**Background**

Contract shops that cut large steel sheet lose hours waiting while a sheet is loaded. We want to offer them an enclosed fiber laser cutting machine that keeps cutting while the next sheet is prepared. We expect to build 60 a year. Our works is a sheet-metal and welding shop. Its mills take parts up to 2 m long, and longer machining is sent out.

**Goals**

- Cutting field 4000 x 2300 mm, with sheets up to 1400 kg.
- 100 m/min on both level axes, with 10 m/s² acceleration.
- Position within ±0.1 mm.
- Sheet change within 35 s. Loading surface no higher than 950 mm.
- Front access at least 1.9 m wide for service.
- Scrap removed by hand, without entering the machine.

**Constraints**

- Floor space 12.5 x 4.4 m with the operator's station, height 2.6 m, mass 16 t at most. A clear 4 m aisle runs along the left side.
- Supply 380 V, three phases; 15 kW for the machine without its laser source.
- The 3 kW source (1070 nm), chiller and extractor are bought and stand apart. The fiber ends in a QBH plug and should not bend tighter than 200 mm.
- The extractor has a 254 mm hose and can't draw on the whole field at once.
- Windows need optical density 6 at 1070 nm. Nobody standing on the floor may have a direct line of sight to the cut.
- Sparks, slag and metal dust are constant. The guides must survive them.
- Build cost at most EUR 80,000 without source, chiller and extractor. Special tooling at most EUR 15,000 in total.

The designer's answer:

## What the sheet and the speed ask

A full 4000 x 2300 sheet of 1400 kg is about 19 mm thick. At 10 m/s², whatever moves needs 10 N for each kilogram. A table (700 kg) with its sheet would need 21 kN and over 8 m of enclosure. A bridge and saddle that I estimate at 430 + 84 kg need 5.1 kN. So the sheet lies still and the head flies over it.

## Where the second sheet waits

| Layout | At the brief's limits | Result |
|---|---|---|
| Second table beside the first | 2.5 m more width, about 6.4 m | over 4.4 m |
| A stand at each end | 5.6 + 2 x 4.5 = 14.6 m | over 12.5 m |
| Two pallets on two levels, one stand behind | 11.3 m with console | chosen |

The levels are 160 mm apart. A 300 mm Z stroke (nozzle 660 to 960 above the floor) reaches the slat tips of both, at 675 and 835, so no lift is needed. The upper pallet passes 55 mm over the lower slats.

One chain loop tows both pallets in opposite directions, the upper by its top run and the lower by its bottom run. Rolling takes about 4200 kg x 9.81 x 0.01 = 410 N. The inverter limits the pull to 1.5 kN, which leaves 0.26 m/s² for starting.

Each pallet has five 50 x 70 x 6 joists. One carries about 3 kN over 2360 mm: roughly 45 MPa and 3.5 mm of sag. Between two joists the middle comb carries about 650 N over 650 mm. Under its slots a section of 4 x 25 mm is left, which sees about 130 MPa. Eight wheels run on C45 bars. Each bears 2.6 kN, 30 mm off the side tube: about 100 MPa in its 20 mm axle. Only the right-hand wheels have flanges, so the pallet can't jam between its tracks.

## Racks for the long axes

A 50 mm ball screw 4.5 m long whirls at about 340 rpm. With 40 mm lead it would need 2500 rpm, so X and Y get helical racks. Z is short and gets a 16 x 10 screw with a braked motor.

| Axis | Needed at 10 m/s² | Motor and 5:1 reducer, rated / peak | Carriage rating |
|---|---|---|---|
| Y, each side | 2.9 kN, saddle at that end | 3.56 / 8.8 kN | 38.7 kN |
| X | 0.84 kN | 1.24 / 3.1 kN | 26.5 kN |
| Z | 0.2 kN with its weight, about 10 kg | 0.72 / 2.15 kN, direct | 17.8 kN |

The needs leave out rotor inertia, which the peak force must cover. The axis motors make 10.7 kW together, and the 2.2 kW pallet motor doesn't run while they cut. Rated force holds to 72 m/min on Y and 60 on X.

## A bridge with little to machine

A steel box of the same 260 x 240 mm with 8 mm walls would weigh about as much as an aluminium beam, some 207 kg, and be stiffer. But its rail pads would be welded on, then relieved and milled over 3.4 m, sent out 60 times a year. An aluminium extrusion brings pads, ribs and screw corners in its section. One die is the only special tool, and the seats need just 0.45 mm ground off, though at 3.4 m that is sent out too. The cost aim decides for the extrusion. With its outer walls alone counted, 84 kg at mid-span bends it 0.06 mm.

## A bed that gives up its scrap sideways

Two welded box girders, 300 wide and 760 high, are joined by six cross members. The left one has five arches, 660 x 132 mm, through which trays roll 3.4 m into the aisle. A conveyor would add a drive and wear in slag.

The bed goes out once. After stress relief, rail seats and pallet-track seats are milled in one set-up, so they agree with each other. Pleated covers close over rails and racks.

## Smoke, light and doors

Ducts along both girders have a 130 mm port with a damper in each of five zones. Only the pair under the cut opens, which suits the extractor.

Front doors of 1070 mm half-width are awkward. Plain sliders would stand 190 mm past the side wall, and a plain hinged leaf on the right would strike the console at about 100 degrees. So each side has a sliding panel with a 420 mm hinged leaf on its inner edge. Open, they leave about 2.1 m.

A shutter behind lifts 400 mm for the pallets. The roof is only cross tubes.

## Lines to the head

Three cable chains carry fiber, leads, water, gas and oil. Those on bed and bridge bend at 200 mm. The one over the hood bends at 150: a 200 mm loop would put its mast 452 mm behind the nozzle, inside the X motor, which begins at 426. So before release the mast must step back above that motor to carry a 200 mm loop; its stiffness and the fiber's way into the chain have to be worked out.

## Materials and processes at 60 a year

| Pieces | Material | Process and what it asks |
|---|---|---|
| Girders, cross members, stand | S235 | laser, fold, saw, weld; milled seats stand proud |
| Beam | 6063-T6 | extrude, saw, grind; constant section |
| End seats, saddle, Z body, slide | 6061-T6 | mill; all under 2 m |
| Pallet and cabin frames | S235 tube | saw, weld |
| Slats, side chutes, heat shields | S235, bare | laser, fold; replaceable |
| Pallet tracks | bright C45, 25 x 40 | saw, drill; shimmed on their ledges |
| Wheels, axles, lock pins | C45 | turn |
| Cabin panels, hood, ducts, trays | DC01, mostly 2 and 3 mm | laser, fold, powder coat |
| Window panes | filter acrylic | cut flat |

Bought: cutting head, servos, reducers, racks, rails, ball screw, gearmotor, cylinders, chains, bellows and electrics.

## Assembly and service

Weld and mill the bed, then level it. Fit tracks, ducts and trays. Bolt and dowel the stand on and roll in the pallets. Then come Y rails and racks, bridge, motors, saddle, Z unit and head, chains and bellows, and last the cabin and its wiring.

Slats lift out of their combs. Window frames unscrew from outside and come off inwards. A hatch on the left reaches valves and oil pump.

## Check against the brief

| Target | Verdict |
|---|---|
| Field 4000 x 2300 | met, on both levels |
| 1400 kg | met by the workings above; the comb is loaded hardest, about 130 of 235 MPa |
| 100 m/min, 10 m/s² | to be tested; force falls off near top speed |
| ±0.1 mm | to be tested; 3 arcmin of reducer play is 0.033 mm at the Y rack |
| Change in 35 s | to be tested; 5300/242 for the pallets + 2 x 400/300 for the shutter = 24.6 s, before slowing down |
| Loading height 950 | met, 835 and 675 |
| Front access 1.9 m | met, about 2.1 m |
| Scrap by hand, 4 m aisle | met, a tray reaches 3.4 m into the aisle |
| Guides survive sparks and dust | to be tested; pleated covers, oiled brushes on the racks and a plate under the Z rails |
| 12.5 x 4.4 x 2.6 m | met by the machine, about 11.3 x 3.93 x 2.35 m; to be worked out with the stand's light barriers |
| 16 t | met, 14.5 t, or 14.8 t with the roof closed |
| 380 V, 15 kW | met, 10.7/0.88 + 0.6 for controls = about 12.8 kW while cutting |
| 254 mm hose, part of the field at a time | met, one zone of five |
| 3 kW source, QBH plug | met by the head's rating |
| Fiber bend 200 mm | missed over the hood, 150 mm |
| Window density 6 | met by the sheet's rating |
| No line of sight | to be tested; walls reach 2310 mm and seams are lapped |
| EUR 80,000 | not costed; served by the extrusion, hand trays, one pallet motor and folded sheet; bought parts, own work and sent-out machining have to be priced before release |
| Tooling EUR 15,000 | not costed; one die, for which a quote must be asked before it is ordered |

Trade-offs that can hurt people, with what must change before release:

- The open roof saves sheet but lets scattered light up to the hall's ceiling and cranes, so the enclosure alone doesn't make the machine safe for people above it. Sheet must close it over the cross tubes: 5.5 x 3.9 m of 2 mm steel adds about 0.34 t, which makes 14.8 t.
- The loading stand has no fence. Pallets move only while a button beside it is held. Light barriers round it must stop them when anyone steps in, and keep them stopped until someone outside sees that nobody is left in there and resets the barriers. The button belongs outside too; the barriers' distance follows from the stopping time and has to fit the floor space.
- A part tipped up more than 55 mm on the lower pallet would be struck by the upper one. People must be kept clear of where it could fall, which also sets that distance.
- Nothing senses a missing scrap tray. Pulled out while the laser cuts, it leaves its arch open and lets scattered light into the aisle at floor level. Each of the five needs a safety switch in the laser's interlock.

The model doesn't have these changes yet: it still has the open roof and the mast with the 150 mm chain loop, and it lacks the tray switches, the light barriers and a button outside them.

design.py (build123d, millimetres) builds the pieces and their assembly, and ends with product, the parts list, where each made piece names the folder of its shop programs. Its other words: bodies: what moves as one, the first standing still; joins: how the copies of a body hold; joints: a tree, each at 0 in the pose drawn; couples: gears, screws, belts and cables; cables: drawn only; order: each copy with the way it comes from, and how far; show: about six seconds of the product at work; beside: lies by the product; slings: cloth or cord fast to two bodies; carries: the load of its use; yearly: how many are made in a year; spec: the ratings, loads, sizes and flows of such a product; drives: what moves each axis; tools: tool points with their payload; tolerances: datums, sizes and fits that matter, by piece. Part 1 of 7:

FILE: design.py
"""Enclosed fiber laser sheet cutter, 4000 x 2300 mm, with two exchanging pallets."""

import math
from contextlib import contextmanager
from types import SimpleNamespace as Sizes

from build123d import *


# ---- Travels, and where the nozzle stands. X runs across, Y along the bed away from the doors.
NOZZLE_X, NOZZLE_Y, NOZZLE_Z = -175, 1720, 950
X_ENDS, Y_ENDS, Z_ENDS = (-1150, 1150), (550, 4550), (660, 960)
TRIP, OVERRUN = 5, 15  # from the end of a travel to its switch, and to its buffer
FOCUS_TRAVEL, SHUTTLE_TRAVEL, LOCK_STROKE, DAMPER_STROKE, SHUTTER_STROKE = 12, 5300, 35, 40, 400

# ---- Sheet and screws
SKIN, BRACKET, HEAVY_SHEET = 2, 3, 4  # panels; brackets, troughs and ducts; front cover and plenum
EDGE_BREAK = 0.3  # the cut edges of large sheets and plates that a hand meets are brushed so
CLEAR = {3: 3.4, 4: 4.5, 5: 5.5, 6: 6.6, 8: 9, 10: 11, 12: 13.5, 16: 17.5, 24: 26}  # ISO 273 medium
CAP_HEAD = {3: 5.5, 4: 7, 5: 8.5, 6: 10, 8: 13, 10: 16, 12: 18, 16: 24}  # ISO 4762
BUTTON_HEAD = {3: 5.7, 4: 7.6, 5: 9.5, 6: 10.5}  # ISO 7380
COUNTERBORE = {5: 10, 6: 11, 8: 15, 10: 18}  # DIN 974-1
NUTS = {4: (7, 3.2), 6: (10, 5.2), 8: (13, 6.8), 12: (18, 10.8), 16: (24, 14.8), 24: (36, 21.5)}  # ISO 4032: across flats, high
WASHERS = {8: (8.4, 16, 1.6), 10: (10.5, 20, 2), 12: (13, 24, 2.5), 16: (17, 30, 3)}  # ISO 7089
CLINCH_HOLE, RIVET_NUT_HOLE, STANDOFF_HOLE = 6.4, 7, 4.2  # for M5 clinch nuts in sheet, M5 rivet nuts in tube and M3 standoffs
RIVET_NUT_HEAD, TERMINAL_T = 1, 0.8
LEAD_HOLE = 30  # lined with a grommet
GLANDS = {25: Sizes(flats=30, high=30, thread=10, nut=6, bore=17), 50: Sizes(flats=60, high=48, thread=16, nut=10, bore=35)}  # EN 62444
SENSOR_D, SENSOR_L, SENSOR_GAP = 12, 80, 3  # a target passes across a sensor's face
# The buffers stop an axis that runs away at full speed: the bridge brings 0.9 kJ to its two, the saddle 0.15 kJ to its one
PALLET_BUFFER, X_BUFFER, Y_BUFFER = Sizes(d=40, long=40, screw=8, stud=8), Sizes(d=63, long=63, screw=10, stud=20), Sizes(d=80, long=80, screw=12, stud=35)
HOME_BUFFER, HOME_GAP = Sizes(d=50, long=40, screw=10, stud=20), 2  # two stop both laden pallets and their motor, 0.2 kJ, short of the lock guide
DOG_L, DOG_H, DOG_HOLES = 50, 20, (-15, 15)  # the targets at the ends of X and Y

# ---- Bed: y from its middle
BED_MID, BED_HALF = 2850, 2650
WEB, DECK = 20, 25  # plates of the girders
GIRDER_IN, GIRDER_OUT, BED_UNDER, GIRDER_TOP = 1375, 1675, 80, 840
SOLE_OUT, DECK_LIP = 1790, 15
WEB_Z = (BED_UNDER + DECK, GIRDER_TOP - DECK)
ZONE = 980  # pitch of the cross members
CROSS_Y = [(k - 2.5) * ZONE for k in range(6)]
ZONE_Y = [(k - 2) * ZONE for k in range(5)]
CROSS_HALF, CROSS_TOP, CROSS_CAP, CROSS_SOLE = 100, 480, 115, 160
BED_FACE = CROSS_Y[0] - CROSS_HALF
FOOT_X, FLOOR_PLATE, LINE_HOLE_Y, LINE_HOLE_Z = 1735, 20, 2200, 440
FRONT_BEAM, FRONT_BEAM_Z, PAD_W, UPPER_PAD_Z = 120, (185, 285), 480, (295, 430)
COVER_TOP, COVER_CREASE, COVER_UNDER, COVER_HALF, COVER_FRONT = 830, 630, 440, 1355, -115
COVER_RAIL_Y, COVER_SCREW_X = BED_FACE - 50, (-1250, -450, 450, 1250)
COUPLING_X, COUPLING_Z, COUPLING_THREAD, COUPLING_PLATE_SCREWS = -450, 655, 20, [(x, 28) for x in (-10, 10)]
GUARD_X, GUARD_HALF, GUARD_TOP, GUARD_SCREW_X = 1362, 2600, 935, 1380
GUARD_SCREW_Y = [(k - 2.5) * 1000 for k in range(6)]

# ---- Extraction
DUCT_FACE, DUCT_Z, DUCT_H, DUCT_LIP, PORT_D = 1225, 280, 200, 25, 130
DUCT_SPANS = {"Front duct": (BED_FACE + WEB, CROSS_Y[2]), "Middle duct": (CROSS_Y[2], CROSS_Y[4]), "Rear duct": (CROSS_Y[4], -BED_FACE)}
DUCT_SCREWS = [(y, side * (DUCT_H + DUCT_LIP) / 2) for y in ZONE_Y for side in (-1, 1)]
DAMPER_REACH, DAMPER_FOOT = 80, 125
SHIELD_L = 1180
SIDE_CHUTE, SIDE_CHUTE_HALF = [(1020, 340), (1190, CROSS_TOP), (GIRDER_IN - 3, CROSS_TOP)], ZONE / 2 - CROSS_CAP - 3
CHUTE_SCREW_X, CHUTE_SCREW_Y, CHUTE_NOTCH = 1240, 85, 48  # y from a cross member
END_CHUTE, END_CHUTE_HALF = [(268, 130), (ZONE / 2 - CROSS_HALF, 250), (ZONE / 2 - CROSS_HALF, 290)], DUCT_FACE - 10  # y from a zone's middle
HOSE_X, HOSE_Z = 1300, DUCT_Z + DUCT_H / 2 + 12  # the air hoses lie on the ducts
CYLINDER_HOLES = [(-16, -16), (16, 16)]
PLENUM_H, PLENUM_DEPTH, OUTLET_D, OUTLET_L = 290, 95, 254, 200
PLENUM_SCREWS = [(x, DUCT_Z + side * 163) for x in (-1050, 0, 1050) for side in (-1, 1)]

# ---- Scrap trays: they roll out to the left, under the girder and the cabin's skirt; y from a zone's middle
ARCH_HALF, ARCH_TOP = ZONE / 2 - CROSS_SOLE, 132
TRAY_HALF, TRAY_RIM, TRAY_Z, TRAY_END, TRAY_TRAVEL = 280, ARCH_HALF - 8, (20, 122), GIRDER_IN - BRACKET, 3400
TRAY_WHEEL_D, TRAY_WHEEL_W, TRAY_WHEEL_X, TRAY_STUD = 80, 25, 750, 12
TRAY_HANDLE = Sizes(d=12, long=580, half=80, bend=30, z=70)

# ---- Pallets: y from the front edge, z from the axles
PALLET_FRONT, PALLET_L, PALLET_HALF = 400, 4300, 1260
LEVELS = (760, 600)
TUBE_W, TUBE_H, TUBE_WALL = 80, 100, 8
PALLET_UNDER, COMB_TOP = -30, 55  # between its sides, the upper pallet passes 55 over the lower one's slats
PALLET_IN = PALLET_HALF - TUBE_W
SLAT_T, SLAT_Z, SLAT_PITCH, SLAT_COUNT, SLAT_PLAY = 4, (5, 75), 70, 60, 0.6
TOOTH_PITCH, TOOTH_DEPTH, TOOTH_TIP, TOOTH_COUNT = 36, 18, 3, 65
SLAT_Y = [PALLET_L / 2 + (k - (SLAT_COUNT - 1) / 2) * SLAT_PITCH for k in range(SLAT_COUNT)]
COMB_X = (-1100, -550, 0, 550, 1100)
JOIST_Y, JOIST_W, JOIST_H, JOIST_WALL = [PALLET_L / 2 + 10 * k * SLAT_PITCH for k in range(-2, 3)], 50, 70, 6
AXLE_Y = [PALLET_L / 2 + k * SLAT_PITCH for k in (-26, -9, 9, 26)]
WHEEL_D, WHEEL_RIM_D, WHEEL_W, WHEEL_OUT, WHEEL_PLAY, WHEEL_FLARE = 80, 92, 40, 30, 1.5, 1.5
BEARING_D, BEARING_OD, BEARING_W = 20, 47, 20.6  # 3204-2RS
AXLE_THREAD, AXLE_TAIL, AXLE_COLLAR, AXLE_SOCKET, AXLE_SOCKET_HOLE, SLEEVE_D = 16, 22, 36, 10, 13, 32
TRACK_X, TRACK_W, TRACK_H, TRACK_FRONT = PALLET_HALF + WHEEL_OUT, 25, 40, 560
FITTING_T, TRACK_PITCH = 16, 540  # brackets, uprights and lugs
TRACK_SHOULDER, TRACK_STOCK = 28, 2  # a track is screwed to a shoulder on each bracket; ledge and shoulder are milled in line after welding
TOW_Y, TOW_T, TOW_Z, TOW_SCREWS = 110, 12, 14, [(1288, y) for y in (30, -30)]
TONGUE_X, LOCK_Y, STOP_X, STOP_BAR = -1000, -40, 600, 60
STOP_FACE = PALLET_FRONT - HOME_GAP - HOME_BUFFER.long
LOCK_PIN_D, LOCK_PIN_L, LOCK_PIN_PLAY, LOCK_THREAD = 20, 85, 0.1, 12
LOCK_GUIDE_X, LOCK_BUSH_D, LOCK_BUSH_L = TONGUE_X - 56, 23, 40  # wrapped bush ISO 3547
SWITCH_POST_X, PALLET_SWITCH_Y = -1290, (2, 170)  # a pallet is home, and slows down
YOKE_X, YOKE_SCREW_Z = 86, (-14, 14)  # from the lock cylinder
LOCK_BODY_X = TONGUE_X - 167
LOCK_SCREWS = [(x, z) for x in (-25, 25) for z in (-14, 14)]
WORK_X, WORK_Y, WORK_T = (-700, 205), (570, 1900), 2

# ---- Shuttle drive and loading stand
CHAIN_PITCH, CHAIN_W, CHAIN_H, ROLLER_D, SPROCKET_TEETH, CHAIN_SPAN = 25.4, 36, 21, 15.88, 20, 224  # ISO 606 16B-1
SPROCKET_D = CHAIN_PITCH / math.sin(math.pi / SPROCKET_TEETH)
CHAIN_X, CHAIN_Z, IDLER_Y = 1335, sum(LEVELS) / 2, 335
IDLER_PIN_D, IDLER_FORK = 35, 24
DRIVE_Y, DRIVE_SHAFT_D = IDLER_Y + CHAIN_SPAN * CHAIN_PITCH, 40
CHAIN_GUIDE_Y, CHAIN_GUIDE_Z, CHAIN_GUIDE_T = (430, BED_MID + BED_HALF, 5915), (750, 588), 8
CHAIN_GUARD_Y, CHAIN_GUARD_SCREWS = (5635, 6150), [(1445, y) for y in (5820, 6080)]
GEARMOTOR_HOLES = [(y, z) for y in (-75, 75) for z in (-60, 60)]
STAND_Y = (BED_MID + BED_HALF + WEB, PALLET_FRONT + SHUTTLE_TRAVEL + PALLET_L + OVERRUN + PALLET_BUFFER.long - WEB)
STAND_Z, STAND_H, STAND_W, STAND_T, STAND_BEND, STAND_HALF = 640, 320, 100, 8, 12, 1545
STAND_BOLTS = [(x, side * z) for x, z in ((1435, 80), (1515, 110)) for side in (-1, 1)]
STAND_DOWELS = [(1500, z) for z in (-50, 50)]  # they keep the tracks in line across the joint
LEG_Y, LEG_X = (5700, 7100, 8500, 9900), GIRDER_IN + STAND_W / 2
LEG_FOOT_X = LEG_X + 85

# ---- The rear wall under its panels: a fixed apron, and a shutter that lifts for the pallets
APRON_Y, APRON_Z, SHUTTER_GAP = 5598, (100, 540), 4
SHUTTER_Y, SHUTTER_Z, SHUTTER_HALF, SHUTTER_LIP, SHUTTER_EDGE = 5606, (500, 975), 1555, 20, (15, 30)
LIFT_X, LIFT_Y, LIFT_Z = 1435, SHUTTER_Y + 46, 910  # the axis of a rodless cylinder, and its piston when the shutter is down
LIFT_W, LIFT_BORE, LIFT_PISTON, LIFT_CAP = 48, 32, 90, 55
LIFT_SCREW_Z, LIFT_CARRIAGE_SCREWS = (-66, SHUTTER_STROKE + 66), [(x, z) for x in (-12, 12) for z in (-35, 35)]
LIFT_FOOT_Y, LIFT_FOOT_SCREW_Y = 5770, (5715, 5750)
SHUTTER_SWITCH_X, SHUTTER_SWITCH_Z = -1512, (484, 515)  # the switch on the apron, and its actuator
STATION_Z, STATION_HOLES = 1200, (-44, 44)

# ---- The pallets' tracks: where each length begins and ends, and where its brackets stand
TRACKS = {
    "Bed": Sizes(span=(TRACK_FRONT, BED_MID + BED_HALF), brackets=[TRACK_FRONT + 40 + k * TRACK_PITCH for k in range(10)]),
    "Stand": Sizes(span=(BED_MID + BED_HALF, STAND_Y[1]), brackets=[APRON_Y - FITTING_T / 2] + [STAND_Y[0] + 120 + k * TRACK_PITCH for k in range(1, 9)]),
}

# ---- Bought drive parts, to their data sheets
RAIL_30 = Sizes(w=28, h=26, waist=20.5, pitch=80, screw=8, hole=9, head=14, sink=12, top=45, gap=6, wide=60, long=97.4, steel=70, bx=40, by=40, deep=10)
RAIL_25 = Sizes(w=23, h=22, waist=16.6, pitch=60, screw=6, hole=7, head=11, sink=9, top=40, gap=5.5, wide=48, long=84, steel=58, bx=35, by=35, deep=8)
RAIL_20 = Sizes(w=20, h=17.5, waist=14.6, pitch=60, screw=5, hole=6, head=9.5, sink=8.5, top=30, gap=4.6, wide=44, long=77.5, steel=50.5, bx=36, by=32, deep=6)
Y_RACK = Sizes(module=3, pitch=10, w=26, h=29, back=11, screw=8, hole=9, count=38)  # pitch along the rack; w to the pitch line
X_RACK = Sizes(module=2, pitch=20 / 3, w=22, h=24, back=8, screw=6, hole=7, count=20)
RACK_PITCH, GEAR_RATIO, SCREW_LEAD = 125, 5, 10
Y_PINION_TEETH, X_PINION_TEETH = 24, 30  # a turn moves 240 and 200 mm
Y_PINION_D, X_PINION_D = Y_PINION_TEETH * Y_RACK.pitch / math.pi, X_PINION_TEETH * X_RACK.pitch / math.pi
PRESSURE_ANGLE, DEDENDUM, BACKLASH = 20, 1.25, 0.04  # DIN 867, in modules; the backlash is taken up at the motor plate's slots
HELIX = math.acos(math.pi * Y_RACK.module / Y_RACK.pitch)  # 19.53 degrees, on both sizes
FLANK = math.atan(math.tan(math.radians(PRESSURE_ANGLE)) / math.cos(HELIX))  # the pressure angle across a pinion's axis
BRUSH_D, BRUSH_STUD, BRUSH_L = 24, 10, {"X": 38, "Y": 43}  # an oiled brush sweeps each rack
Y_SERVO = Sizes(flange=180, lip=20, pilot=114.3, circle=200, screw=12, shaft=42, out=79, long=255)
X_SERVO = Sizes(flange=130, lip=12, pilot=110, circle=145, screw=8, shaft=22, out=55, long=175)
Z_SERVO = Sizes(flange=60, lip=7, pilot=50, circle=70, screw=5, shaft=14, out=30, long=185)
Y_GEAR = Sizes(flange=142, pilot=130, circle=165, screw=10, shaft=40, out=95, long=150, servo=Y_SERVO, rack=Y_RACK, pinion=Y_PINION_D, teeth=Y_PINION_TEETH, plate=(150, 240), clamp=(50, 105))
X_GEAR = Sizes(flange=115, pilot=110, circle=130, screw=8, shaft=32, out=84, long=120, servo=X_SERVO, rack=X_RACK, pinion=X_PINION_D, teeth=X_PINION_TEETH, plate=(124, 184), clamp=(40, 79))
MOTOR_PLATE_T, HUB_WALL = 20, 17
COUPLING_SCREWS = [(9.5, 6.5), (10.5, 25.5)]

# ---- Y guides
Y_RAIL_X, Y_RAIL_MID, SEAT_L, SEAT_X = 1450, 2970, 2400, (1410, 1550)
SEAT_FLOOR, SHOULDER = GIRDER_TOP + 35, 4
CLAMP_W, CLAMP_H, CLAMP_SINK, CLAMP_SCREW, WEDGE = 13, 12, 9, 7, 30  # the channel's floor and depth, and the slope of its wall
Y_PITCH_X = 1557
Y_RAIL_COUNT = 2 * SEAT_L // RAIL_30.pitch
CLAMP_Y = [(k - 5.5) * 5 * RAIL_30.pitch for k in range(12)]
Y_BELLOWS_X, Y_BELLOWS_Z, BELLOWS_END, PLEAT, CLOTH = (1370, 1700), (850, 1015), 2690, 32, 1
Y_PLEATS, X_PLEATS = 82, 50  # at its longest, a cover uses 85% of its cloth
BELLOWS_SCREW_X, BELLOWS_SCREW_Y, BELLOWS_PLATE_T = (-110, 110), -56, 8
Y_STOP_X, Y_STOP_T = 1612, 40
Y_SWITCH, Y_OIL_HOLE, Y_BRUSH = (1500, 490), (1500, 560), (Y_PITCH_X + Y_RACK.module + BRUSH_D / 2, 520)  # on the end seat
Y_DOG_Y = [y + Y_SWITCH[1] + end * (TRIP + DOG_L / 2) for y, end in zip(Y_ENDS, (-1, 1))]

# ---- Bridge: y from the nozzle
END_SEAT_X, END_SEAT_Y, END_SEAT_Z = (1400, 1700), (105, 735), (SEAT_FLOOR + RAIL_30.top, 950)
Y_BLOCK_Y, Y_DRIVE_Y = (155, 520, 685), 600
BEAM_HALF, BEAM_Y, BEAM_Z = END_SEAT_X[1], (205, 465), (END_SEAT_Z[1], 1190)
BEAM_WALL, BEAM_RIB, BEAM_CORNER, BEAM_PAD = 12, 8, 36, 5
BEAM_CORNERS = [(y, z) for y in (BEAM_Y[0] + BEAM_CORNER / 2, BEAM_Y[1] - BEAM_CORNER / 2) for z in (BEAM_Z[0] + BEAM_CORNER / 2, BEAM_Z[1] - BEAM_CORNER / 2)]
BEAM_BOLT_X, BEAM_DOWEL_X = (1520, 1660), 1590
TOP_RAIL_Y, FRONT_RAIL_Z, X_RAIL_COUNT, X_PITCH_Y = 275, 1125, 46, 459
PAD_TOP, PAD_FRONT = BEAM_Z[1] + BEAM_PAD, BEAM_Y[0] - BEAM_PAD
X_STOP_Y, X_STOP_BAR, X_STOP_L, X_STOP_SCREWS = 370, 65, 60, [(x, y) for x in (14, 46) for y in (-18, 18)]
RACK_BACK, BEAM_RELIEF, BEAM_STOCK = X_PITCH_Y - X_RACK.w, 2, 0.45  # the last is what the straightened extrusion has to spare on seats, shoulders and feet
BEAM_TOP_PADS = [  # each pad's edges, and those of its seat; what is left beside a seat is its shoulder
    ((TOP_RAIL_Y - 22, TOP_RAIL_Y + 22), (TOP_RAIL_Y - 25, TOP_RAIL_Y + RAIL_25.w / 2)),
    ((X_STOP_Y - 28, X_STOP_Y + 28), (X_STOP_Y - 31, X_STOP_Y + 31)),
    ((RACK_BACK - 8, RACK_BACK + 19), (RACK_BACK, RACK_BACK + 22)),
]
BEAM_FRONT_PAD = ((FRONT_RAIL_Z - 22, FRONT_RAIL_Z + 22), (FRONT_RAIL_Z - RAIL_25.w / 2, FRONT_RAIL_Z + 25))
END_PLATE_T, END_PLATE_TOP, END_PLATE_SCREW_Y = 12, 1320, (560, 690)
X_TROUGH_Y, X_TROUGH_HALF, X_TROUGH_TOP, X_TROUGH_SCREWS = (590, 720), 1490, 1370, [(1415, 615), (1475, 615)]
TROUGH_ARM_X, TROUGH_ARM_HALF, TROUGH_ARM_T, TROUGH_ARM_TOP = (-500, 500), 50, 10, 1060  # two arms tie the trough to the beam's back
TROUGH_ARM_HOLES = [(x, 1025) for x in (-28, 28)]
TROUGH_ARM_SCREWS = [(arm + x, z) for arm in TROUGH_ARM_X for x, z in TROUGH_ARM_HOLES]
TIE_HOLES = [(-1050 + 300 * i, 1048 + 40 * k) for i in range(9) for k in range(4)]  # the leads to the right Y drive are tied behind the trough
X_SWITCH_Y, X_DOG_X, X_OIL_Y = 415, X_ENDS[1] + TRIP + DOG_L / 2, 230
BELLOWS_PLATE_X = (1500, 1555)

# ---- Saddle and Z unit: x and y from the nozzle
SADDLE_HALF, SADDLE_FACE, SADDLE_BACK, SADDLE_FOOT = 150, 140, 590, 1085
SADDLE_Z = (PAD_TOP + RAIL_25.top, 1260)
SADDLE_JOINT, X_BLOCK_X = PAD_FRONT - RAIL_25.top, 95
SADDLE_EDGE_X, STRIKER_SCREW_X = (-130, -70, 70, 130), (-100, 100)
X_BELLOWS_Y, X_BELLOWS_TOP = (SADDLE_FACE + 2, BEAM_Y[1] + 15), 1300
X_BELLOWS_SCREW_Y, X_BRUSH = (200, 440), (112, X_PITCH_Y + X_RACK.module + BRUSH_D / 2)
Z_BODY_Z, Z_SEAT_Y, Z_FLOOR_Y, Z_NECK, Z_NECK_Z = (965, 1560), 100, 122, 73, 1527
Z_CHANNELS = ((-47, 47), (88, 135), (-135, -88))
Z_RAIL_X, Z_RAIL_MID, Z_RAIL_COUNT, Z_BLOCK_Z = 65, 1250, 9, (1325, 1445)
Z_BODY_SCREWS = [(x, z) for x in (-112, 112) for z in (1195, 1215)] + [(x, 1105) for x in (-36, 36)]
GUSSET_X, GUSSET_T, GUSSET_SCREW_Y, GUSSET_SCREW_Z = 36, 20, (190, 280), (1300, 1440)
SLIDE_HALF, SLIDE_Y, SLIDE_Z = 88, (55, Z_SEAT_Y - RAIL_20.top), (1030, 1490)
SCREW_Y, SCREW_Z, NUT_Z = Z_FLOOR_Y - 25, (1030, 1490), (1370, 1415)  # BK12 and BF12 centre height
NUT_CIRCLE, NUT_BORE, NUT_SCREWS = 38, 28, [(x, z) for x in (-23, 23) for z in (1380, 1405)]
SUPPORT_Z, SUPPORT_X = (1025, 1497), 23
BF12, BK12 = Sizes(long=20, bore=10, bearing=26, rings=(-3, 5), rows=(0,)), Sizes(long=25, bore=12, bearing=28, rings=(-7, 9), rows=(-6.5, 6.5))
SUPPORT_SCREWS = [(x, z + dz) for unit, z in zip((BF12, BK12), SUPPORT_Z) for dz in unit.rows for x in (-SUPPORT_X, SUPPORT_X)]
FOCUS_Z, DRAWER_Z, CERAMIC_Z, QBH_TOP = 1115, 1088, (965, 986), 1364
Z_PLATE_T, Z_PLATE_SCREWS = 15, [(x, y) for x in (-60, 60) for y in (110, 130)]
Z_SENSOR_X, Z_SENSOR_Z = 112, (1005, 1005 + LEVELS[0] - LEVELS[1], 1485)  # the ends over the lower and the upper pallet, and the top
SPATTER_SCREWS = [(x, 120) for x in (-Z_RAIL_X, Z_RAIL_X)]
SLIDE_EARTH = (-68, 1385)
HEAD_HALF, HEAD_Z, HEAD_SCREWS = 35, (1040, 1312), [(x, z) for x in (-44, 44) for z in (1150, 1260)]
HOOD_FRONT, HOOD_BACK, HOOD_SEAM, HOOD_TOP, HOOD_GAP, HOOD_LINTEL = -80, 380, 1335, 1535, 97, 1357
HOOD_SCREW_Y, CHEEK_SCREW_Z, HOOD_SCREW_Z = 130, (1000, 1300), (1370, 1490)
HOUSING_FRONT, HOUSING_TOP, HOUSING_SCREWS = -20, 1680, [(120, 1543), (85, 1567.5)]

# ---- Cable chains: bend radius, width, height, and the loop's distance from the fixed and the moving end
Y_CHAIN = Sizes(r=200, w=110, h=50, fixed=1485, moving=655)
X_CHAIN = Sizes(r=200, w=100, h=45, fixed=535, moving=680)
Z_CHAIN = Sizes(r=150, w=90, h=40, fixed=250, moving=270)
SHOE_L, SHOE_HOLES, SHOE_PIN = 60, (-45, -15), 12
Y_CHAIN_X, Y_TROUGH_Z, Y_TOW_Y = -1775, 475, 320
Y_TROUGH_L = 2500  # two like lengths, each from a stock sheet, meet on a bracket
Y_TROUGH_JOINT, TROUGH_BRACKET_PITCH = BED_MID + BED_HALF - Y_TROUGH_L, 1150
X_CHAIN_Y, X_TOW_X = sum(X_TROUGH_Y) / 2, 80
X_LOOP_X, X_STOP_X = NOZZLE_X + X_TOW_X + X_CHAIN.moving, X_ENDS[1] + SADDLE_HALF + BRACKET + OVERRUN + X_BUFFER.long
Z_LOOP_Z, Z_MAST_SCREWS, Z_ARM_SCREWS = 1930, [(-25, 325), (25, 325)], [(-25, 1440), (25, 1475)]
Z_MAST_HALF, Z_MAST_T, FIBER_WINDOW = 65, 5, ((-55, 0), (1405, 1505))
X_ARM_SCREWS, Y_ARM_SCREWS = [(35, 570), (65, 570)], [(Y_TOW_Y + 15, 975), (Y_TOW_Y + 50, 975)]
GAS_PLATE_Y, GAS_PLATE_Z, GAS_PLATE_T = 4900, 700, 8

# ---- Cabin
HALF_W, HEIGHT, LENGTH, SKIRT = 1950, 2350, 5600, 130
POST, WALL_RAIL, POST_TOP, ROOF_TUBE, POST_CAP_T = 60, 40, 2228, 40, 12
FRAME_WALL, HEADER_WALL = 5, 6  # tubes that are tapped
WALL_IN, EAVE = HALF_W - SKIN, 2310
RAIL_X, POST_X = WALL_IN - WALL_RAIL / 2, WALL_IN - WALL_RAIL - POST / 2
BAY = 1000
POST_Y = [BED_MID + (k - 2.5) * BAY for k in range(6)]
CABIN_TIE_X, CABIN_FOOT = 1772, (12, 80, 20, 160)
POST_FOOT_Y = 55
BAY_Y = [y + BAY / 2 for y in POST_Y[:-1]]
RAIL_Z, PANEL_SCREW = (170, 950, POST_TOP - WALL_RAIL / 2), 380
CORNER_SCREW_Y, CORNER_SCREW_X = (220, 5470), (1650, 1850)
REAR_BAY, REAR_SILL, REAR_RAIL_Y = 1030, 900, LENGTH - SKIN - WALL_RAIL / 2
REAR_RAIL_Z = [z + WALL_RAIL for z in RAIL_Z[1:]]
FRAME_Z, FRAME_DEPTH, FRAME_LAP, PANE_T, TAPE_T = (1015, 2020), 35, 35, 5, 2
SIDE_WINDOW = Sizes(frame=880, light=720, z=(1165, 1860), lap=20)
REAR_WINDOW = Sizes(frame=980, light=820, z=(1165, 1930), lap=20)
FRAME_SCREWS = [(u, z) for u in (-330, 330) for z in (FRAME_Z[0] + 18, FRAME_Z[1] - 18)]
FRONT_WALL_Y, FRONT_WALL_X, JAMB_X, HEADER_H = 70, 1250, 1290, 120
HEADER_Y, JAMB_SCREW_Z = FRONT_WALL_Y + SKIN + POST / 2, (400, 1200, 2000)
PANEL_HOLE, SEAM_STRIP_W, WALL_RETURN = 6.6, 50, 22  # for M5, with room for a welded frame's error; laps that keep the light in
FASCIA_HALF, FASCIA_Y, FASCIA_H, FASCIA_LIP, FASCIA_SCREW_X = 1925, -70, 225, 60, (-1700, -600, 600, 1700)
CABLE_PORT, ENTRY_Y, ENTRY_Z = (130, 90), 5470, 700
HATCH_HALF, HATCH_Z, HATCH_LAP = 360, (510, 910), 30  # before the valves and the oil pump
HATCH_SCREWS = [(side * (HATCH_HALF - HATCH_LAP / 2), z) for side in (-1, 1) for z in (560, 860)]

# ---- Doors
DOOR_X, DOOR_Z, DOOR_DEPTH, DOOR_TRAVEL = (1070, 1935), (SKIRT, 2150), 42, 640
DOOR_LAP, LEAF_LAP = 25, 24  # strips behind the hinges' gaps and the leaves' meeting edges
TROLLEY_X, TROLLEY_SCREWS, DOOR_RAIL_Z, DOOR_RAIL_SCREW_X = (1180, 1825), (-30, 30), 2282, (620, 950, 1350, 1650)
GUIDE_X, GUIDE_SCREW_Z, GUIDE_PLAY = JAMB_X - 12, (145, 175), 1
ARM_MOUNT = (1628, 1452)  # five holes for a screen arm
DOOR_TUBE, DOOR_BRACE_Z = 60, (SKIRT + 34, ARM_MOUNT[1])  # a welded frame of 60 x 40 tube keeps a sliding door from twisting, and backs those holes
DOOR_BRACE_HALF, DOOR_HEAD_WALL = (DOOR_X[1] - DOOR_X[0]) / 2 - 2 * SKIN - DOOR_TUBE, 3
HINGE_T, HINGE_Y, HINGE_STRAP_X, LEAF_RAIL_Z = 4, -7, (-30, -62), (635, 2015)
HINGE_Z = {1: (500, LEAF_RAIL_Z[1]), -1: (620, LEAF_RAIL_Z[1])}  # on the right, and on the left
HINGE_X, HINGE_HOLE_Y = DOOR_X[0] - HINGE_T, (21, 34)
LEAF_W, LEAF_Z, LEAF_DEPTH, LEAF_OPEN, LEAF_LIMIT = 420, (155, 2105), 32, {1: 160, -1: 155}, 165
LEAF_FACE, LEAF_MID = -HINGE_Y, sum(LEAF_Z) / 2
HINGE_STILE, FREE_STILE, LEAF_RAIL, STILE_WALL = (-86, -6), (-382, -332), 50, 3  # from the hinge
LEAF_WINDOW, LEAF_WINDOW_X = Sizes(light=220, z=(672, 1978), lap=10), -209
HANDLE_X, HANDLE_Z = sum(FREE_STILE) / 2, (890, 1390)
DOOR_STOP_HALF, DOOR_STOP_Z, DOOR_STOP_SCREW_X = 400, (2100, 2315), (-340, 0, 340)
DOOR_SWITCH_X, DOOR_SWITCH_Z, DOOR_SWITCH_HOLES = 140, 2119, (-10, 10)
MAGNET_X, MAGNET_DEPTH = DOOR_SWITCH_X + DOOR_TRAVEL - HINGE_X, 18  # on the leaf

# ---- Console: x from its post toward the screen
CONSOLE_X, CONSOLE_Y, CONSOLE_TURN = 1530, -770, -17
CONSOLE_HALF, DESK_X, DESK_Z, DESK_H, CONSOLE_POST, KEYBOARD_X = 290, (-140, 60), 1078, 50, 100, -50
SCREEN_FOOT, SCREEN_TILT, SCREEN_H, SCREEN_DEPTH = (107, 1071), 15, 320, 65
DESK_PIVOT, SCREEN_KNOB, SCREEN_SIDE = (20, 1050), 135, 47  # desk and screen tilt on their knobs; the screen's lie so far up its side, and behind its face
CONSOLE_HEAD_Z, CONSOLE_HEAD_X, CHEEK_HEEL, CHEEK_EAR = (1012, 1020), (-10, 110), 172, 18  # the plate on the post, and the cheeks at its ends
KNOB_L, KNOB_W, KNOB_HUB, KNOB_H, KNOB_THREAD, KNOB_STUD, KNOB_TURN = 56, 40, 22, 30, 8, 16, {"desk": 12, "screen": 110}
FRICTION_D, FRICTION_T, PIVOT_HOLE, PIVOT_NUT = 32, 2, 8.5, Sizes(hole=10.5, d=12.7, high=5.5, shank=2)
SCREEN_STOP, SCREEN_TOP_SCREW, SCREEN_RANGE, STOP_SLOT = 55, 280, (-5, 25), 9.5  # a screw's head runs in a slot of each cheek
CHEEK_IN = CONSOLE_HALF + FRICTION_T
CONSOLE_LEAD, CONDUIT_D, CONDUIT_Z, POST_OUTLET_Z = -170, 34, 60, 960  # where the leads go through
PC_W, PC_H, PC_X, BUTTON_X, BUTTON_Y = 420, 270, -50, 235, (265, 190, 145, 100, 55)
PC_BEZEL = 19
PC_PLUGS = PC_BEZEL - PC_X - PC_W / 2

# ---- Electrical compartment
CABINET_X, CABINET_Y, CABINET_Z, CABINET_LIP = (-1948, -1560), (LENGTH, LENGTH + 1000), (SKIRT + POST_CAP_T + SKIN, 1900), 30
CABINET_MID, BACK_PLATE, BACK_PLATE_Z, BACK_PLATE_DEPTH = sum(CABINET_Y) / 2, (900, 1240), 1200, 20
SEAL_W, SEAL_T, SEAL_GAP = 14, 5, 3.5  # the foam round the cover, free and squeezed
COVER_X, COVER_TUBE, COVER_OPEN = CABINET_X[0] - SEAL_GAP, 25, 120  # the cover's inner face, the tube that stiffens it, and its swing
COVER_FRAME_Y, COVER_FRAME_Z = (CABINET_Y[0] + 90, CABINET_Y[1] - 60), (CABINET_Z[0] + 45, CABINET_Z[1] - 45)
COVER_HINGE_OFF, COVER_HINGE_Z, COVER_HINGE_HOLES = 8, (420, 1620), [(53, z) for z in (-18, 18)]  # off the cover's face and the wall's; holes from the pin
CAM_LOCK_Y, CAM_LOCK_Z, CAM_REACH = CABINET_Y[0] + 58, (560, 1480), 45
CABINET_GLANDS = {"console": (50, CABINET_MID - 330), "mains": (50, CABINET_MID - 110), "guards": (25, CABINET_MID + 20), "shuttle": (25, CABINET_MID + 110),
                  "source control": (25, CABINET_MID + 210), "source": (25, CABINET_MID + 300)}
MAIN_SWITCH, MAIN_SWITCH_HOLES, REAR_BUTTONS = (-1860, 1400), 68, [(-1700, z) for z in (1400, 1300)]  # facing the loading stand
FAN_SPOTS, VENT_SPOTS = ([(CABINET_MID + y, z) for y in (-200, 200)] for z in (400, 1700))  # filtered air is blown in low, and leaves high
FAN_HOLES, FILTER_W, FILTER_T = 105, 150, 20
DEVICES = {  # width, height, depth, and places on the back plate
    "Breaker row": (270, 90, 70, [(-280, 480)]),
    "Main contactor": (75, 120, 110, [(-70, 480)]),
    "Safety relay": (45, 100, 115, [(10, 480), (235, 480)]),
    "Power supply": (50, 130, 115, [(100, 480), (170, 480)]),
    "Line filter": (90, 150, 70, [(320, 480)]),
    "Y servo drive": (130, 260, 200, [(-350, 120), (-195, 120)]),
    "X servo drive": (90, 180, 180, [(-60, 120)]),
    "Z servo drive": (55, 170, 160, [(40, 120)]),
    "Branch breakers": (198, 90, 70, [(190, 120)]),
    "Shuttle inverter": (120, 200, 150, [(370, 120)]),
    "Motion controller": (200, 130, 40, [(20, -250)]),
    "Height controller": (150, 110, 45, [(260, -250)]),
    "Terminal row": (500, 60, 45, [(0, -510)]),
}
WIRE_DUCT_Y, WIRE_DUCT_L, WIRE_DUCT_SCREW = (335, -90, -400), 800, 380
WIRE_DUCT_SCREWS = [(side * WIRE_DUCT_SCREW, y) for side in (-1, 1) for y in WIRE_DUCT_Y]
BOARD, BOARD_AT, BOARD_HOLES, STANDOFF_H = (120, 70, 1.6), (-280, -250), [(x, y) for x in (-55, 0, 55) for y in (-30, 30)], 10
BOARD_CORNER, BOARD_EDGE, BOARD_INPUTS = 2, 29, [("Safety relay", -43.5), ("Motion controller", -20), ("Motion controller", 30)]  # where the terminals stand
BOARD_OUTPUTS = [("Z servo drive", -38.5), ("Gas valve block", -20), ("Air valve island", 19.5), ("Air valve island", 43.5)]
SERVICES = {  # the same, on the gas plate
    "Gas valve block": (150, 110, 70, [(-190, 0)]),
    "Air valve island": (170, 90, 60, [(10, 0)]),
    "Oil pump": (110, 170, 100, [(200, 0)]),
}
TAB, TAB_T = 9, 3  # a device's fixing holes lie this far beyond its case

X, Y, Z = Vector(1, 0, 0), Vector(0, 1, 0), Vector(0, 0, 1)
BOTH, CUT = (1, -1), Mode.SUBTRACT


# ---- Features that the pieces share


def about(half, middle=0):
    return middle - half, middle + half


def mid(span):
    return sum(span) / 2


def row(count, pitch, middle=0):
    return [middle + (k - (count - 1) / 2) * pitch for k in range(count)]


def square(circle):
    """Four holes at 45 degrees on a bolt circle."""
    return [(x * circle / 8**0.5, y * circle / 8**0.5) for x in BOTH for y in BOTH]


def block_holes(rail):
    return [(u * rail.bx / 2, v * rail.by / 2) for u in BOTH for v in BOTH]


def seats(spots, up):
    return [Plane(origin=spot, z_dir=up).location for spot in spots]


def across(axis, at):
    """The sketch plane across an axis: (y, z) across x, (x, z) across y, (x, y) across z."""
    return Plane.YZ.offset(at) if axis == X else Plane.XZ.offset(-at) if axis == Y else Plane.XY.offset(at)


def block(xs, ys, zs, mode=Mode.ADD):
    with Locations((mid(xs), mid(ys), mid(zs))):
        Box(*(abs(b - a) for a, b in (xs, ys, zs)), mode=mode)


def rods(d, length, spots, way, mode=Mode.ADD):
    with Locations(*seats(spots, way)):
        Cylinder(d / 2, length, align=(Align.CENTER, Align.CENTER, Align.MIN), mode=mode)


def disc(d, zs, mode=Mode.ADD):
    rods(d, zs[1] - zs[0], [(0, 0, zs[0])], Z, mode)


def holes(d, depth, spots, way):
    rods(d, depth, spots, way, CUT)


def counterbores(m, depth, spots, way, sink=None):
    holes(CLEAR[m], depth, spots, way)
    holes(COUNTERBORE[m], sink or m + 1, spots, way)


def prism(axis, span, corners, radius=0, mode=Mode.ADD):
    with BuildSketch(across(axis, span[0])) as outline:
        with BuildLine():
            Polyline(*corners, close=True)
        make_face()
        if radius:
            fillet(outline.vertices(), radius)
    extrude(outline.sketch, amount=span[1] - span[0], dir=axis, mode=mode)


def slab(axis, span, us, vs, radius, mode=Mode.ADD):
    """A rectangle with round corners."""
    prism(axis, span, [(us[0], vs[0]), (us[1], vs[0]), (us[1], vs[1]), (us[0], vs[1])], radius, mode)


def slots(axis, span, width, travel, spots, turn=0):
    with BuildSketch(across(axis, span[0])) as outline:
        with Locations(*spots):
            SlotCenterToCenter(travel, width, rotation=turn)
    extrude(outline.sketch, amount=span[1] - span[0], dir=axis, mode=CUT)


def tube(axis, span, us, vs, wall):
    """Cold-formed hollow section, EN 10219: corners of twice the wall."""
    slab(axis, span, us, vs, 2 * wall)
    slab(axis, span, (us[0] + wall, us[1] - wall), (vs[0] + wall, vs[1] - wall), wall, CUT)


def folded(axis, span, line, t, radius=None):
    """Sheet along a line, with its thickness to the line's left, bent at this inside radius or at one thickness."""
    radius = radius or t
    points = [Vector(*p) for p in line]
    lefts = [Z.cross(b - a).normalized() for a, b in zip(points, points[1:])]
    turns = list(zip([lefts[0], *lefts], [*lefts, lefts[-1]]))
    back = [p + (a + b) * (t / (1 + a.dot(b))) for p, (a, b) in zip(points, turns)]
    with BuildSketch(across(axis, span[0])) as section:
        with BuildLine():
            Polyline(*points, *back[::-1], close=True)
        make_face()
        for p, q, (a, b) in list(zip(points, back, turns))[1:-1]:
            outer, inner = (p, q) if a.cross(b).Z > 0 else (q, p)
            fillet(section.vertices().sort_by_distance(inner)[0], radius)
            fillet(section.vertices().sort_by_distance(outer)[0], radius + t)
    extrude(section.sketch, amount=span[1] - span[0], dir=axis)


def pan(xs, ys, left, right, low, high, t=SKIN):
    """A tray with its face on z = 0 and flanges of these heights, or none, rising toward +z; the corners are relieved."""
    relief = 2 * t + 1
    for axis, (a, b), (first, last), (c, d), others in ((Y, xs, (left, right), ys, (low, high)), (X, ys, (low, high), xs, (left, right))):
        line = [(a, first)] * bool(first) + [(a, 0), (b, 0)] + [(b, last)] * bool(last)
        folded(axis, (c + relief * bool(others[0]), d - relief * bool(others[1])), line, t)


def break_edges(part, t=SKIN):
    """Both edges of each cut face of a sheet so thick, but for its round holes."""
    def through(edge):
        return edge.geom_type == GeomType.LINE and abs(edge.length - t) < 0.001

    cuts = [face for face in part.faces() if sum(map(through, face.edges())) == 2 and face.area < t * face.outer_wire().length / 2]
    chamfer([edge for face in cuts for edge in face.edges() if not through(edge)], EDGE_BREAK)


def spun(profile, mode=Mode.ADD):
    """A body of revolution about z, from (radius, z) corners."""
    with BuildSketch(Plane.XZ) as half:
        with BuildLine():
            Polyline(*profile, close=True)
        make_face()
    revolve(half.sketch, axis=Axis.Z, mode=mode)


def hexagon(flats, zs, mode=Mode.ADD):
    r = flats / 3**0.5
    prism(Z, zs, [(r * math.cos(k * math.pi / 3), r * math.sin(k * math.pi / 3)) for k in range(6)], mode=mode)


def mirrored(part):
    with BuildPart() as other:
        add(part)
        mirror(about=Plane.YZ, mode=Mode.REPLACE)
    return other.part


# ---- Standard parts


def make_cap_screw(m, length):
    with BuildPart() as screw:
        spun([(0, -length), (m / 2 - 0.5, -length), (m / 2, 0.5 - length), (m / 2, 0), (CAP_HEAD[m] / 2, 0), (CAP_HEAD[m] / 2, m), (0, m)])
        hexagon(0.8 * m, (0.45 * m, m), CUT)
    return screw.part


def make_button_screw(m, length):
    r, high = BUTTON_HEAD[m] / 2, 0.55 * m
    with BuildPart() as screw:
        spun([(0, -length), (m / 2, -length), (m / 2, 0), (r, 0), (r, 0.25 * high), (0.5 * r, high), (0, high)])
        hexagon(0.6 * m, (0.3 * high, high), CUT)
    return screw.part


def make_set_screw(m, length):
    with BuildPart() as screw:
        disc(m, (-length, 0))
        hexagon(m / 2, (-m / 2, 0), CUT)
    return screw.part


def make_nut(m, flats, high):
    with BuildPart() as nut:
        hexagon(flats, (0, high))
        disc(m, (0, high), CUT)
    return nut.part


def make_rivet_nut():
    """As set, with its collar upset behind the stile's wall."""
    r = RIVET_NUT_HOLE / 2
    with BuildPart() as nut:
        spun([(2.5, -12), (r, -12), (r, -STILE_WALL - 1.2), (r + 1, -STILE_WALL - 1.2), (r + 1, -STILE_WALL), (r, -STILE_WALL), (r, 0), (5, 0), (5, RIVET_NUT_HEAD), (2.8, RIVET_NUT_HEAD), (2.8, -6.5), (2.5, -6.5)])
    return nut.part


def make_gland(m):
    gland = GLANDS[m]
    with BuildPart() as body:
        disc(m, (-gland.thread, gland.high))
        hexagon(gland.flats, (0, gland.high / 4))
        hexagon(gland.flats, (gland.high / 2, gland.high - 6))  # the dome nut, which grips the cable
        disc(gland.bore, (-gland.thread, gland.high), CUT)
    return body.part


def make_earth_stud():
    with BuildPart() as stud:
        disc(12, (0, 2))
        disc(6, (2, 12))
    return stud.part


def make_ring_terminal():
    with BuildPart() as terminal:
        disc(12, (0, TERMINAL_T))
        block(about(3), (0, 12), (0, TERMINAL_T))
        block(about(3), (10, 20), (0, 6))
        disc(6.4, (0, TERMINAL_T), CUT)
    return terminal.part


def make_clinch_nut(m=5, hole=CLINCH_HOLE, d=9, high=2.6, shank=1.4):
    """Pressed in, it makes the sheet flow into a groove in its shank, which is drawn as a tight fit."""
    r = hole / 2 + 0.02
    with BuildPart() as nut:
        spun([(m / 2, -shank), (r, -shank), (r, 0), (d / 2, 0), (d / 2, high), (m / 2, high)])
    return nut.part


def make_grommet(hole, t):
    """It lines a round hole in a wall from z = 0 to t."""
    r = hole / 2
    with BuildPart() as grommet:
        spun([(r - 2.5, -2), (r + 1, -2), (r + 1, 0), (r, 0), (r, t), (r + 3, t), (r + 3, t + 2), (r - 2.5, t + 2)])
    return grommet.part


def make_dowel(d, length):
    with BuildPart() as dowel:
        spun([(0, 0), (d / 2 - 1, 0), (d / 2, 1), (d / 2, length - 1), (d / 2 - 1, length), (0, length)])
    return dowel.part


def make_ring(bore, outside, width):
    with BuildPart() as ring:
        disc(outside, (0, width))
        disc(bore, (0, width), CUT)
    return ring.part


EXTERNAL_CIRCLIP_T = 1.2  # ring thickness
EXTERNAL_CIRCLIP_LUG = 4  # height of the lugs, across the ring
EXTERNAL_CIRCLIP_B = 2.6  # ring's width opposite the gap
EXTERNAL_CIRCLIP_HOLE = 2  # plier holes
EXTERNAL_CIRCLIP_WIDE = 4  # width of a lug, along the ring
EXTERNAL_CIRCLIP_GROOVE = 19  # groove diameter
EXTERNAL_CIRCLIP_GAP = 3.6  # gap between the lugs, fitted


def make_external_circlip_ring():
    inner = EXTERNAL_CIRCLIP_GROOVE / 2  # it sits on the groove's floor
    across = EXTERNAL_CIRCLIP_GAP / 2 + EXTERNAL_CIRCLIP_WIDE / 2  # from the middle to a plier hole
    with BuildPart() as ring:
        with BuildSketch() as flat:
            with Locations((0, 0.2 * EXTERNAL_CIRCLIP_B)):
                Circle(inner + 0.8 * EXTERNAL_CIRCLIP_B)  # off centre: the ring thins towards its lugs
            with Locations((-across, -0.6 * inner), (across, -0.6 * inner)):
                Rectangle(EXTERNAL_CIRCLIP_WIDE, inner + EXTERNAL_CIRCLIP_LUG, align=(Align.CENTER, Align.MAX))
            Circle(inner + EXTERNAL_CIRCLIP_LUG, mode=Mode.INTERSECT)
            Circle(inner, mode=Mode.SUBTRACT)
            Rectangle(EXTERNAL_CIRCLIP_GAP, inner + 2 * EXTERNAL_CIRCLIP_LUG, align=(Align.CENTER, Align.MAX), mode=Mode.SUBTRACT)
            fillet(flat.vertices(), 0.15 * EXTERNAL_CIRCLIP_B)
            down = math.sqrt((inner + EXTERNAL_CIRCLIP_LUG - EXTERNAL_CIRCLIP_HOLE) ** 2 - across**2)
            with Locations((-across, -down), (across, -down)):
                Circle(EXTERNAL_CIRCLIP_HOLE / 2, mode=Mode.SUBTRACT)  # for the pliers
        extrude(amount=EXTERNAL_CIRCLIP_T)
    return ring.part


INTERNAL_CIRCLIP_T = 1.75  # ring thickness
INTERNAL_CIRCLIP_LUG = 6.4  # height of the lugs, across the ring
INTERNAL_CIRCLIP_B = 4.4  # ring's width opposite the gap
INTERNAL_CIRCLIP_HOLE = 2.5  # plier holes
INTERNAL_CIRCLIP_GROOVE = 49.5  # groove diameter
INTERNAL_CIRCLIP_GAP = 7.3  # gap between the lugs, fitted

def make_internal_circlip_ring():
    outer = INTERNAL_CIRCLIP_GROOVE / 2  # it presses on the groove's floor
    reach, across = outer - INTERNAL_CIRCLIP_LUG + INTERNAL_CIRCLIP_HOLE, INTERNAL_CIRCLIP_GAP / 2 + INTERNAL_CIRCLIP_HOLE  # a plier hole from the middle of the ring, and of the gap
    turn = math.asin(across / reach)
    with BuildPart() as ring:
        with BuildSketch() as flat:
            Circle(outer + INTERNAL_CIRCLIP_B)
            with Locations((0, -0.2 * INTERNAL_CIRCLIP_B)):
                Circle(outer - 0.8 * INTERNAL_CIRCLIP_B, mode=Mode.SUBTRACT)  # off centre: the ring thins towards its lugs
            with Locations(Location((0, 0, 0), (0, 0, math.degrees(turn)))):
                with Locations((-INTERNAL_CIRCLIP_GAP / 4, -outer)):
                    Rectangle(2 * INTERNAL_CIRCLIP_HOLE + INTERNAL_CIRCLIP_GAP / 2, 2 * INTERNAL_CIRCLIP_LUG)
            mirror(about=Plane.YZ)
            Circle(outer, mode=Mode.INTERSECT)
            Rectangle(INTERNAL_CIRCLIP_GAP, 2 * outer, align=(Align.CENTER, Align.MAX), mode=Mode.SUBTRACT)
            fillet(flat.vertices(), 0.2 * INTERNAL_CIRCLIP_B)
            with Locations(*[(side * across, -reach * math.cos(turn)) for side in (-1, 1)]):
                Circle(INTERNAL_CIRCLIP_HOLE / 2, mode=Mode.SUBTRACT)  # for the pliers
        extrude(amount=INTERNAL_CIRCLIP_T)
    return ring.part


def make_buffer(size):
    r, stud = size.d / 2, size.screw / 2
    with BuildPart() as buffer:
        spun([(0, -size.stud), (stud, -size.stud), (stud, 0), (r, 0), (r, size.long - 4), (r - 4, size.long), (0, size.long)])
    return buffer.part


def make_sensor():
    """M12 x 1 barrel, with its face at z = 0."""
    with BuildPart() as sensor:
        disc(SENSOR_D, (10 - SENSOR_L, 0))
        disc(9, (-SENSOR_L, 10 - SENSOR_L))
    return sensor.part


def make_foot(m, base, thick, height, flats=0):
    with BuildPart() as foot:
        spun([(0, 0), (base / 2, 0), (base / 2, thick / 2), (m, thick), (m / 2, thick), (m / 2, height), (0, height)])
        if flats:
            hexagon(flats, (thick, thick + m / 2))
    return foot.part


# ---- Bed


def make_girder_sole():
    with BuildPart() as sole:
        block((GIRDER_IN, SOLE_OUT), about(BED_HALF), (BED_UNDER, WEB_Z[0]))
        break_edges(sole, DECK)
        holes(CLEAR[24], DECK, [(FOOT_X, y, BED_UNDER) for y in CROSS_Y], Z)
        holes(10, DECK, [(CABIN_TIE_X, y - BED_MID, BED_UNDER) for y in POST_Y], Z)
    return sole.part


def make_sole_pad():
    """What the scrap trays leave of the left sole, at each cross member. One of its tapped holes takes the cabin's tie."""
    with BuildPart() as pad:
        block((GIRDER_IN, SOLE_OUT), about(CROSS_SOLE), about(DECK / 2))
        holes(CLEAR[24], DECK, [(FOOT_X, 0, -DECK / 2)], Z)
        holes(10, DECK, [(CABIN_TIE_X, post - BED_MID - cross, -DECK / 2) for post, cross in zip(POST_Y, CROSS_Y) if cross > 0], Z)
        break_edges(pad, DECK)
    return pad.part


def tray_arches():
    for y in ZONE_Y:
        slab(X, (GIRDER_IN, GIRDER_OUT), about(ARCH_HALF, y), (0, ARCH_TOP), 8, CUT)


def make_girder_inner_web(arched=False):
    with BuildPart() as web:
        block((GIRDER_IN, GIRDER_IN + WEB), about(BED_HALF - WEB), WEB_Z)
        holes(6, WEB, [(GIRDER_IN, y, DUCT_Z + z) for y, z in DUCT_SCREWS], X)
        holes(50, WEB, [(GIRDER_IN, y, LINE_HOLE_Z) for y in about(LINE_HOLE_Y)], X)  # for hoses and cables
        if arched:
            tray_arches()
    return web.part


def make_girder_outer_web(arched=False):
    with BuildPart() as web:
        block((GIRDER_OUT - WEB, GIRDER_OUT), about(BED_HALF - WEB), WEB_Z)
        holes(50, WEB, [(GIRDER_OUT, y, LINE_HOLE_Z) for y in about(LINE_HOLE_Y)], -X)  # for hoses and cables
        if arched:
            tray_arches()
        break_edges(web, WEB)
    return web.part


def make_arch_roof():
    """It shuts the left girder's box over a scrap tray."""
    low = WEB_Z[0]
    with BuildPart() as roof:
        folded(X, (GIRDER_IN + WEB, GIRDER_OUT - WEB), [(-ARCH_HALF, low), (-ARCH_HALF, ARCH_TOP), (ARCH_HALF, ARCH_TOP), (ARCH_HALF, low)], HEAVY_SHEET)
    return roof.part


def make_girder_deck():
    with BuildPart() as deck:
        block((GIRDER_IN - DECK_LIP, GIRDER_OUT + DECK_LIP), about(BED_HALF), (WEB_Z[1], GIRDER_TOP))
        for end in BOTH:  # the cover rail passes here
            block((GIRDER_IN - DECK_LIP, GIRDER_IN), (end * BED_HALF, -end * BED_FACE), (WEB_Z[1], GIRDER_TOP), CUT)
        holes(6, DECK, [(GUARD_SCREW_X, y, GIRDER_TOP) for y in GUARD_SCREW_Y], -Z)
        holes(6, DECK, [(mid(Y_BELLOWS_X) + x, end * (BELLOWS_END + BELLOWS_SCREW_Y), GIRDER_TOP) for x in BELLOWS_SCREW_X for end in BOTH], -Z)
        break_edges(deck, DECK)
    return deck.part


def make_girder_rib(foot=WEB_Z[0]):
    (a, b), (c, d), clip = (GIRDER_IN + WEB, GIRDER_OUT - WEB), (foot, WEB_Z[1]), 25
    with BuildPart() as rib:
        prism(Y, about(FITTING_T / 2), [(a + clip, c), (b - clip, c), (b, c + clip), (b, d - clip), (b - clip, d), (a + clip, d), (a, d - clip), (a, c + clip)])
        holes(120, FITTING_T, [(mid((a, b)), -FITTING_T / 2, mid(WEB_Z))], Y)
    return rib.part


def make_girder_end(bolted=False):
    with BuildPart() as end:
        block((GIRDER_IN, GIRDER_OUT), about(WEB / 2), WEB_Z)
        if bolted:
            holes(16, WEB, [(x, WEB / 2, STAND_Z + z) for x, z in STAND_BOLTS], -Y)
            holes(10, WEB, [(x, WEB / 2, STAND_Z + z) for x, z in STAND_DOWELS], -Y)
    return end.part


def make_cross_flange(half, tapped=False):
    with BuildPart() as flange:
        block(about(GIRDER_IN), about(half), (0, WEB))
        if tapped:
            holes(6, WEB, [(x, y, WEB) for x in about(CHUTE_SCREW_X) for y in about(CHUTE_SCREW_Y)], -Z)
    return flange.part


def make_cross_web(notched=True, tapped=False):
    with BuildPart() as web:
        block(about(GIRDER_IN), about(WEB / 2), (BED_UNDER + WEB, CROSS_TOP - WEB))
        for side in BOTH * notched:  # the ducts pass here
            slab(Y, about(WEB / 2), about(GIRDER_IN - DUCT_FACE + 5, side * GIRDER_IN), about(DUCT_H / 2 + DUCT_LIP + 5, DUCT_Z), 8, CUT)
        if tapped:
            holes(6, WEB, [(x, WEB / 2, z) for x, z in PLENUM_SCREWS], -Y)
    return web.part


def make_front_beam():
    with BuildPart() as beam:
        tube(X, about(GIRDER_IN), (-FRONT_BEAM, 0), FRONT_BEAM_Z, 8)
    return beam.part


def make_front_pad(height):
    with BuildPart() as pad:
        block(about(PAD_W / 2), (-WEB, 0), (0, height))
    return pad.part


def make_cover_rail():
    with BuildPart() as rail:
        tube(X, about(GIRDER_IN), about(35), about(20), 6)
        holes(6, 6, [(x, 0, 20) for x in COVER_SCREW_X], -Z)
    return rail.part


def make_front_cover():
    """y from the cover rails."""
    with BuildPart() as cover:
        folded(X, about(COVER_HALF), [(120, COVER_TOP), (COVER_FRONT, COVER_TOP), (COVER_FRONT, COVER_CREASE), (COVER_FRONT + 60, COVER_UNDER), (25, COVER_UNDER)], HEAVY_SHEET)
        slots(Z, (COVER_UNDER, COVER_TOP), CLEAR[6], 6, [(x, 0) for x in COVER_SCREW_X])
        holes(CLEAR[12], HEAVY_SHEET, [(COUPLING_X, COVER_FRONT, COUPLING_Z)], Y)
        holes(CLEAR[4], HEAVY_SHEET, [(COUPLING_X + x, COVER_FRONT, COUPLING_Z + z) for x, z in COUPLING_PLATE_SCREWS], Y)
        break_edges(cover, HEAVY_SHEET)
    return cover.part


def make_coupling_plate():
    with BuildPart() as plate:
        slab(Z, (0, SKIN), about(18), (-18, 37), 4)
        disc(CLEAR[12], (0, SKIN), CUT)
        holes(CLEAR[4], SKIN, [(x, y, 0) for x, y in COUPLING_PLATE_SCREWS], Z)
    return plate.part


def make_air_coupling():
    with BuildPart() as coupling:
        spun([(3, -COUPLING_THREAD), (6, -COUPLING_THREAD), (6, 0), (11, 0), (11, 8), (13, 10), (13, 28), (10, 32), (3, 32)])
        hexagon(24, (0, 7))
        disc(6, (0, 7), CUT)
    return coupling.part


def make_side_guard():
    with BuildPart() as guard:
        folded(Y, about(GUARD_HALF), [(GUARD_X, GUARD_TOP), (GUARD_X, GIRDER_TOP), (GUARD_X + 28, GIRDER_TOP)], SKIN)
        slots(Z, (GIRDER_TOP, GIRDER_TOP + SKIN), CLEAR[6], 8, [(GUARD_SCREW_X, y) for y in GUARD_SCREW_Y], turn=90)
        break_edges(guard)
    return guard.part


def make_floor_plate():
    with BuildPart() as plate:
        slab(Z, (0, FLOOR_PLATE), about(100), about(100), 10)
        holes(16, FLOOR_PLATE, [(x, y, 0) for x, y in square(205)], Z)  # for the site's M12 anchors
    return plate.part


def make_rail_seat(end):
    """Half of one side's seat, from the rail's middle toward that end: shoulders for rail and rack, and a channel with a sloping wall for the clamps."""
    span, top, floor = sorted((0, end * SEAT_L)), SEAT_FLOOR + SHOULDER, SEAT_FLOOR - CLAMP_SINK
    edge, back = Y_RAIL_X - RAIL_30.w / 2, Y_PITCH_X - Y_RACK.w
    with BuildPart() as seat:
        block(SEAT_X, span, (GIRDER_TOP, top))
        block((edge, edge + RAIL_30.w), span, (SEAT_FLOOR, top), CUT)
        prism(Y, span, [(edge + 0.5, top), (edge + 0.5, floor), (edge + wedge_x(floor), floor), (edge + wedge_x(top), top)], mode=CUT)  # the rail overhangs it a little
        block((back, SEAT_X[1]), span, (SEAT_FLOOR, top), CUT)
        holes(8, 20, [(Y_RAIL_X, y, SEAT_FLOOR) for y in row(Y_RAIL_COUNT, RAIL_30.pitch) if y * end > 0], -Z)
        holes(8, 20, [(back + Y_RACK.back, y, SEAT_FLOOR) for y in row(Y_RACK.count, RACK_PITCH) if y * end > 0], -Z)
        holes(5, 12, [(edge - CLAMP_SCREW, y, floor) for y in CLAMP_Y if y * end > 0], -Z)
        holes(5, 14, [(Y_SWITCH[0], end * abs(y - Y_RAIL_MID) + dy, top) for y in Y_DOG_Y for dy in DOG_HOLES], -Z)  # for the front or the rear dog
    return seat.part


def wedge_x(z):
    """The channel's sloping wall, from the rail's flank."""
    return -CLAMP_W - (z - SEAT_FLOOR + CLAMP_SINK) * math.tan(math.radians(WEDGE))


def make_rail_clamp():
    """A wedge: its screw draws it down the slope, clear of the channel's floor, and it presses the rail against the shoulder."""
    top = SEAT_FLOOR + SHOULDER
    with BuildPart() as clamp:
        prism(Y, about(11), [(0, 0), (wedge_x(top), 0), (wedge_x(top - CLAMP_H), -CLAMP_H), (0, -CLAMP_H)])
        counterbores(5, CLAMP_H, [(-CLAMP_SCREW, 0, 0)], -Z)
    return clamp.part


def make_switch_dog():
    with BuildPart() as dog:
        block(about(DOG_L / 2), about(8), (0, DOG_H))
        counterbores(5, DOG_H, [(x, 0, DOG_H) for x in DOG_HOLES], -Z)
    return dog.part


def make_y_stop():
    with BuildPart() as stop:
        block(about(45), about(Y_STOP_T / 2), (GIRDER_TOP, mid(END_SEAT_Z) + Y_BUFFER.d / 2))
        holes(Y_BUFFER.screw, Y_STOP_T, [(0, -Y_STOP_T / 2, mid(END_SEAT_Z))], Y)
    return stop.part


def make_bellows_anchor():
    with BuildPart() as anchor:
        folded(X, about((Y_BELLOWS_X[1] - Y_BELLOWS_X[0]) / 2), [(BELLOWS_SCREW_Y - 20, GIRDER_TOP), (BRACKET, GIRDER_TOP), (BRACKET, Y_BELLOWS_Z[1] + 5)], BRACKET)
        holes(CLEAR[6], BRACKET, [(x, BELLOWS_SCREW_Y, GIRDER_TOP) for x in BELLOWS_SCREW_X], Z)
    return anchor.part
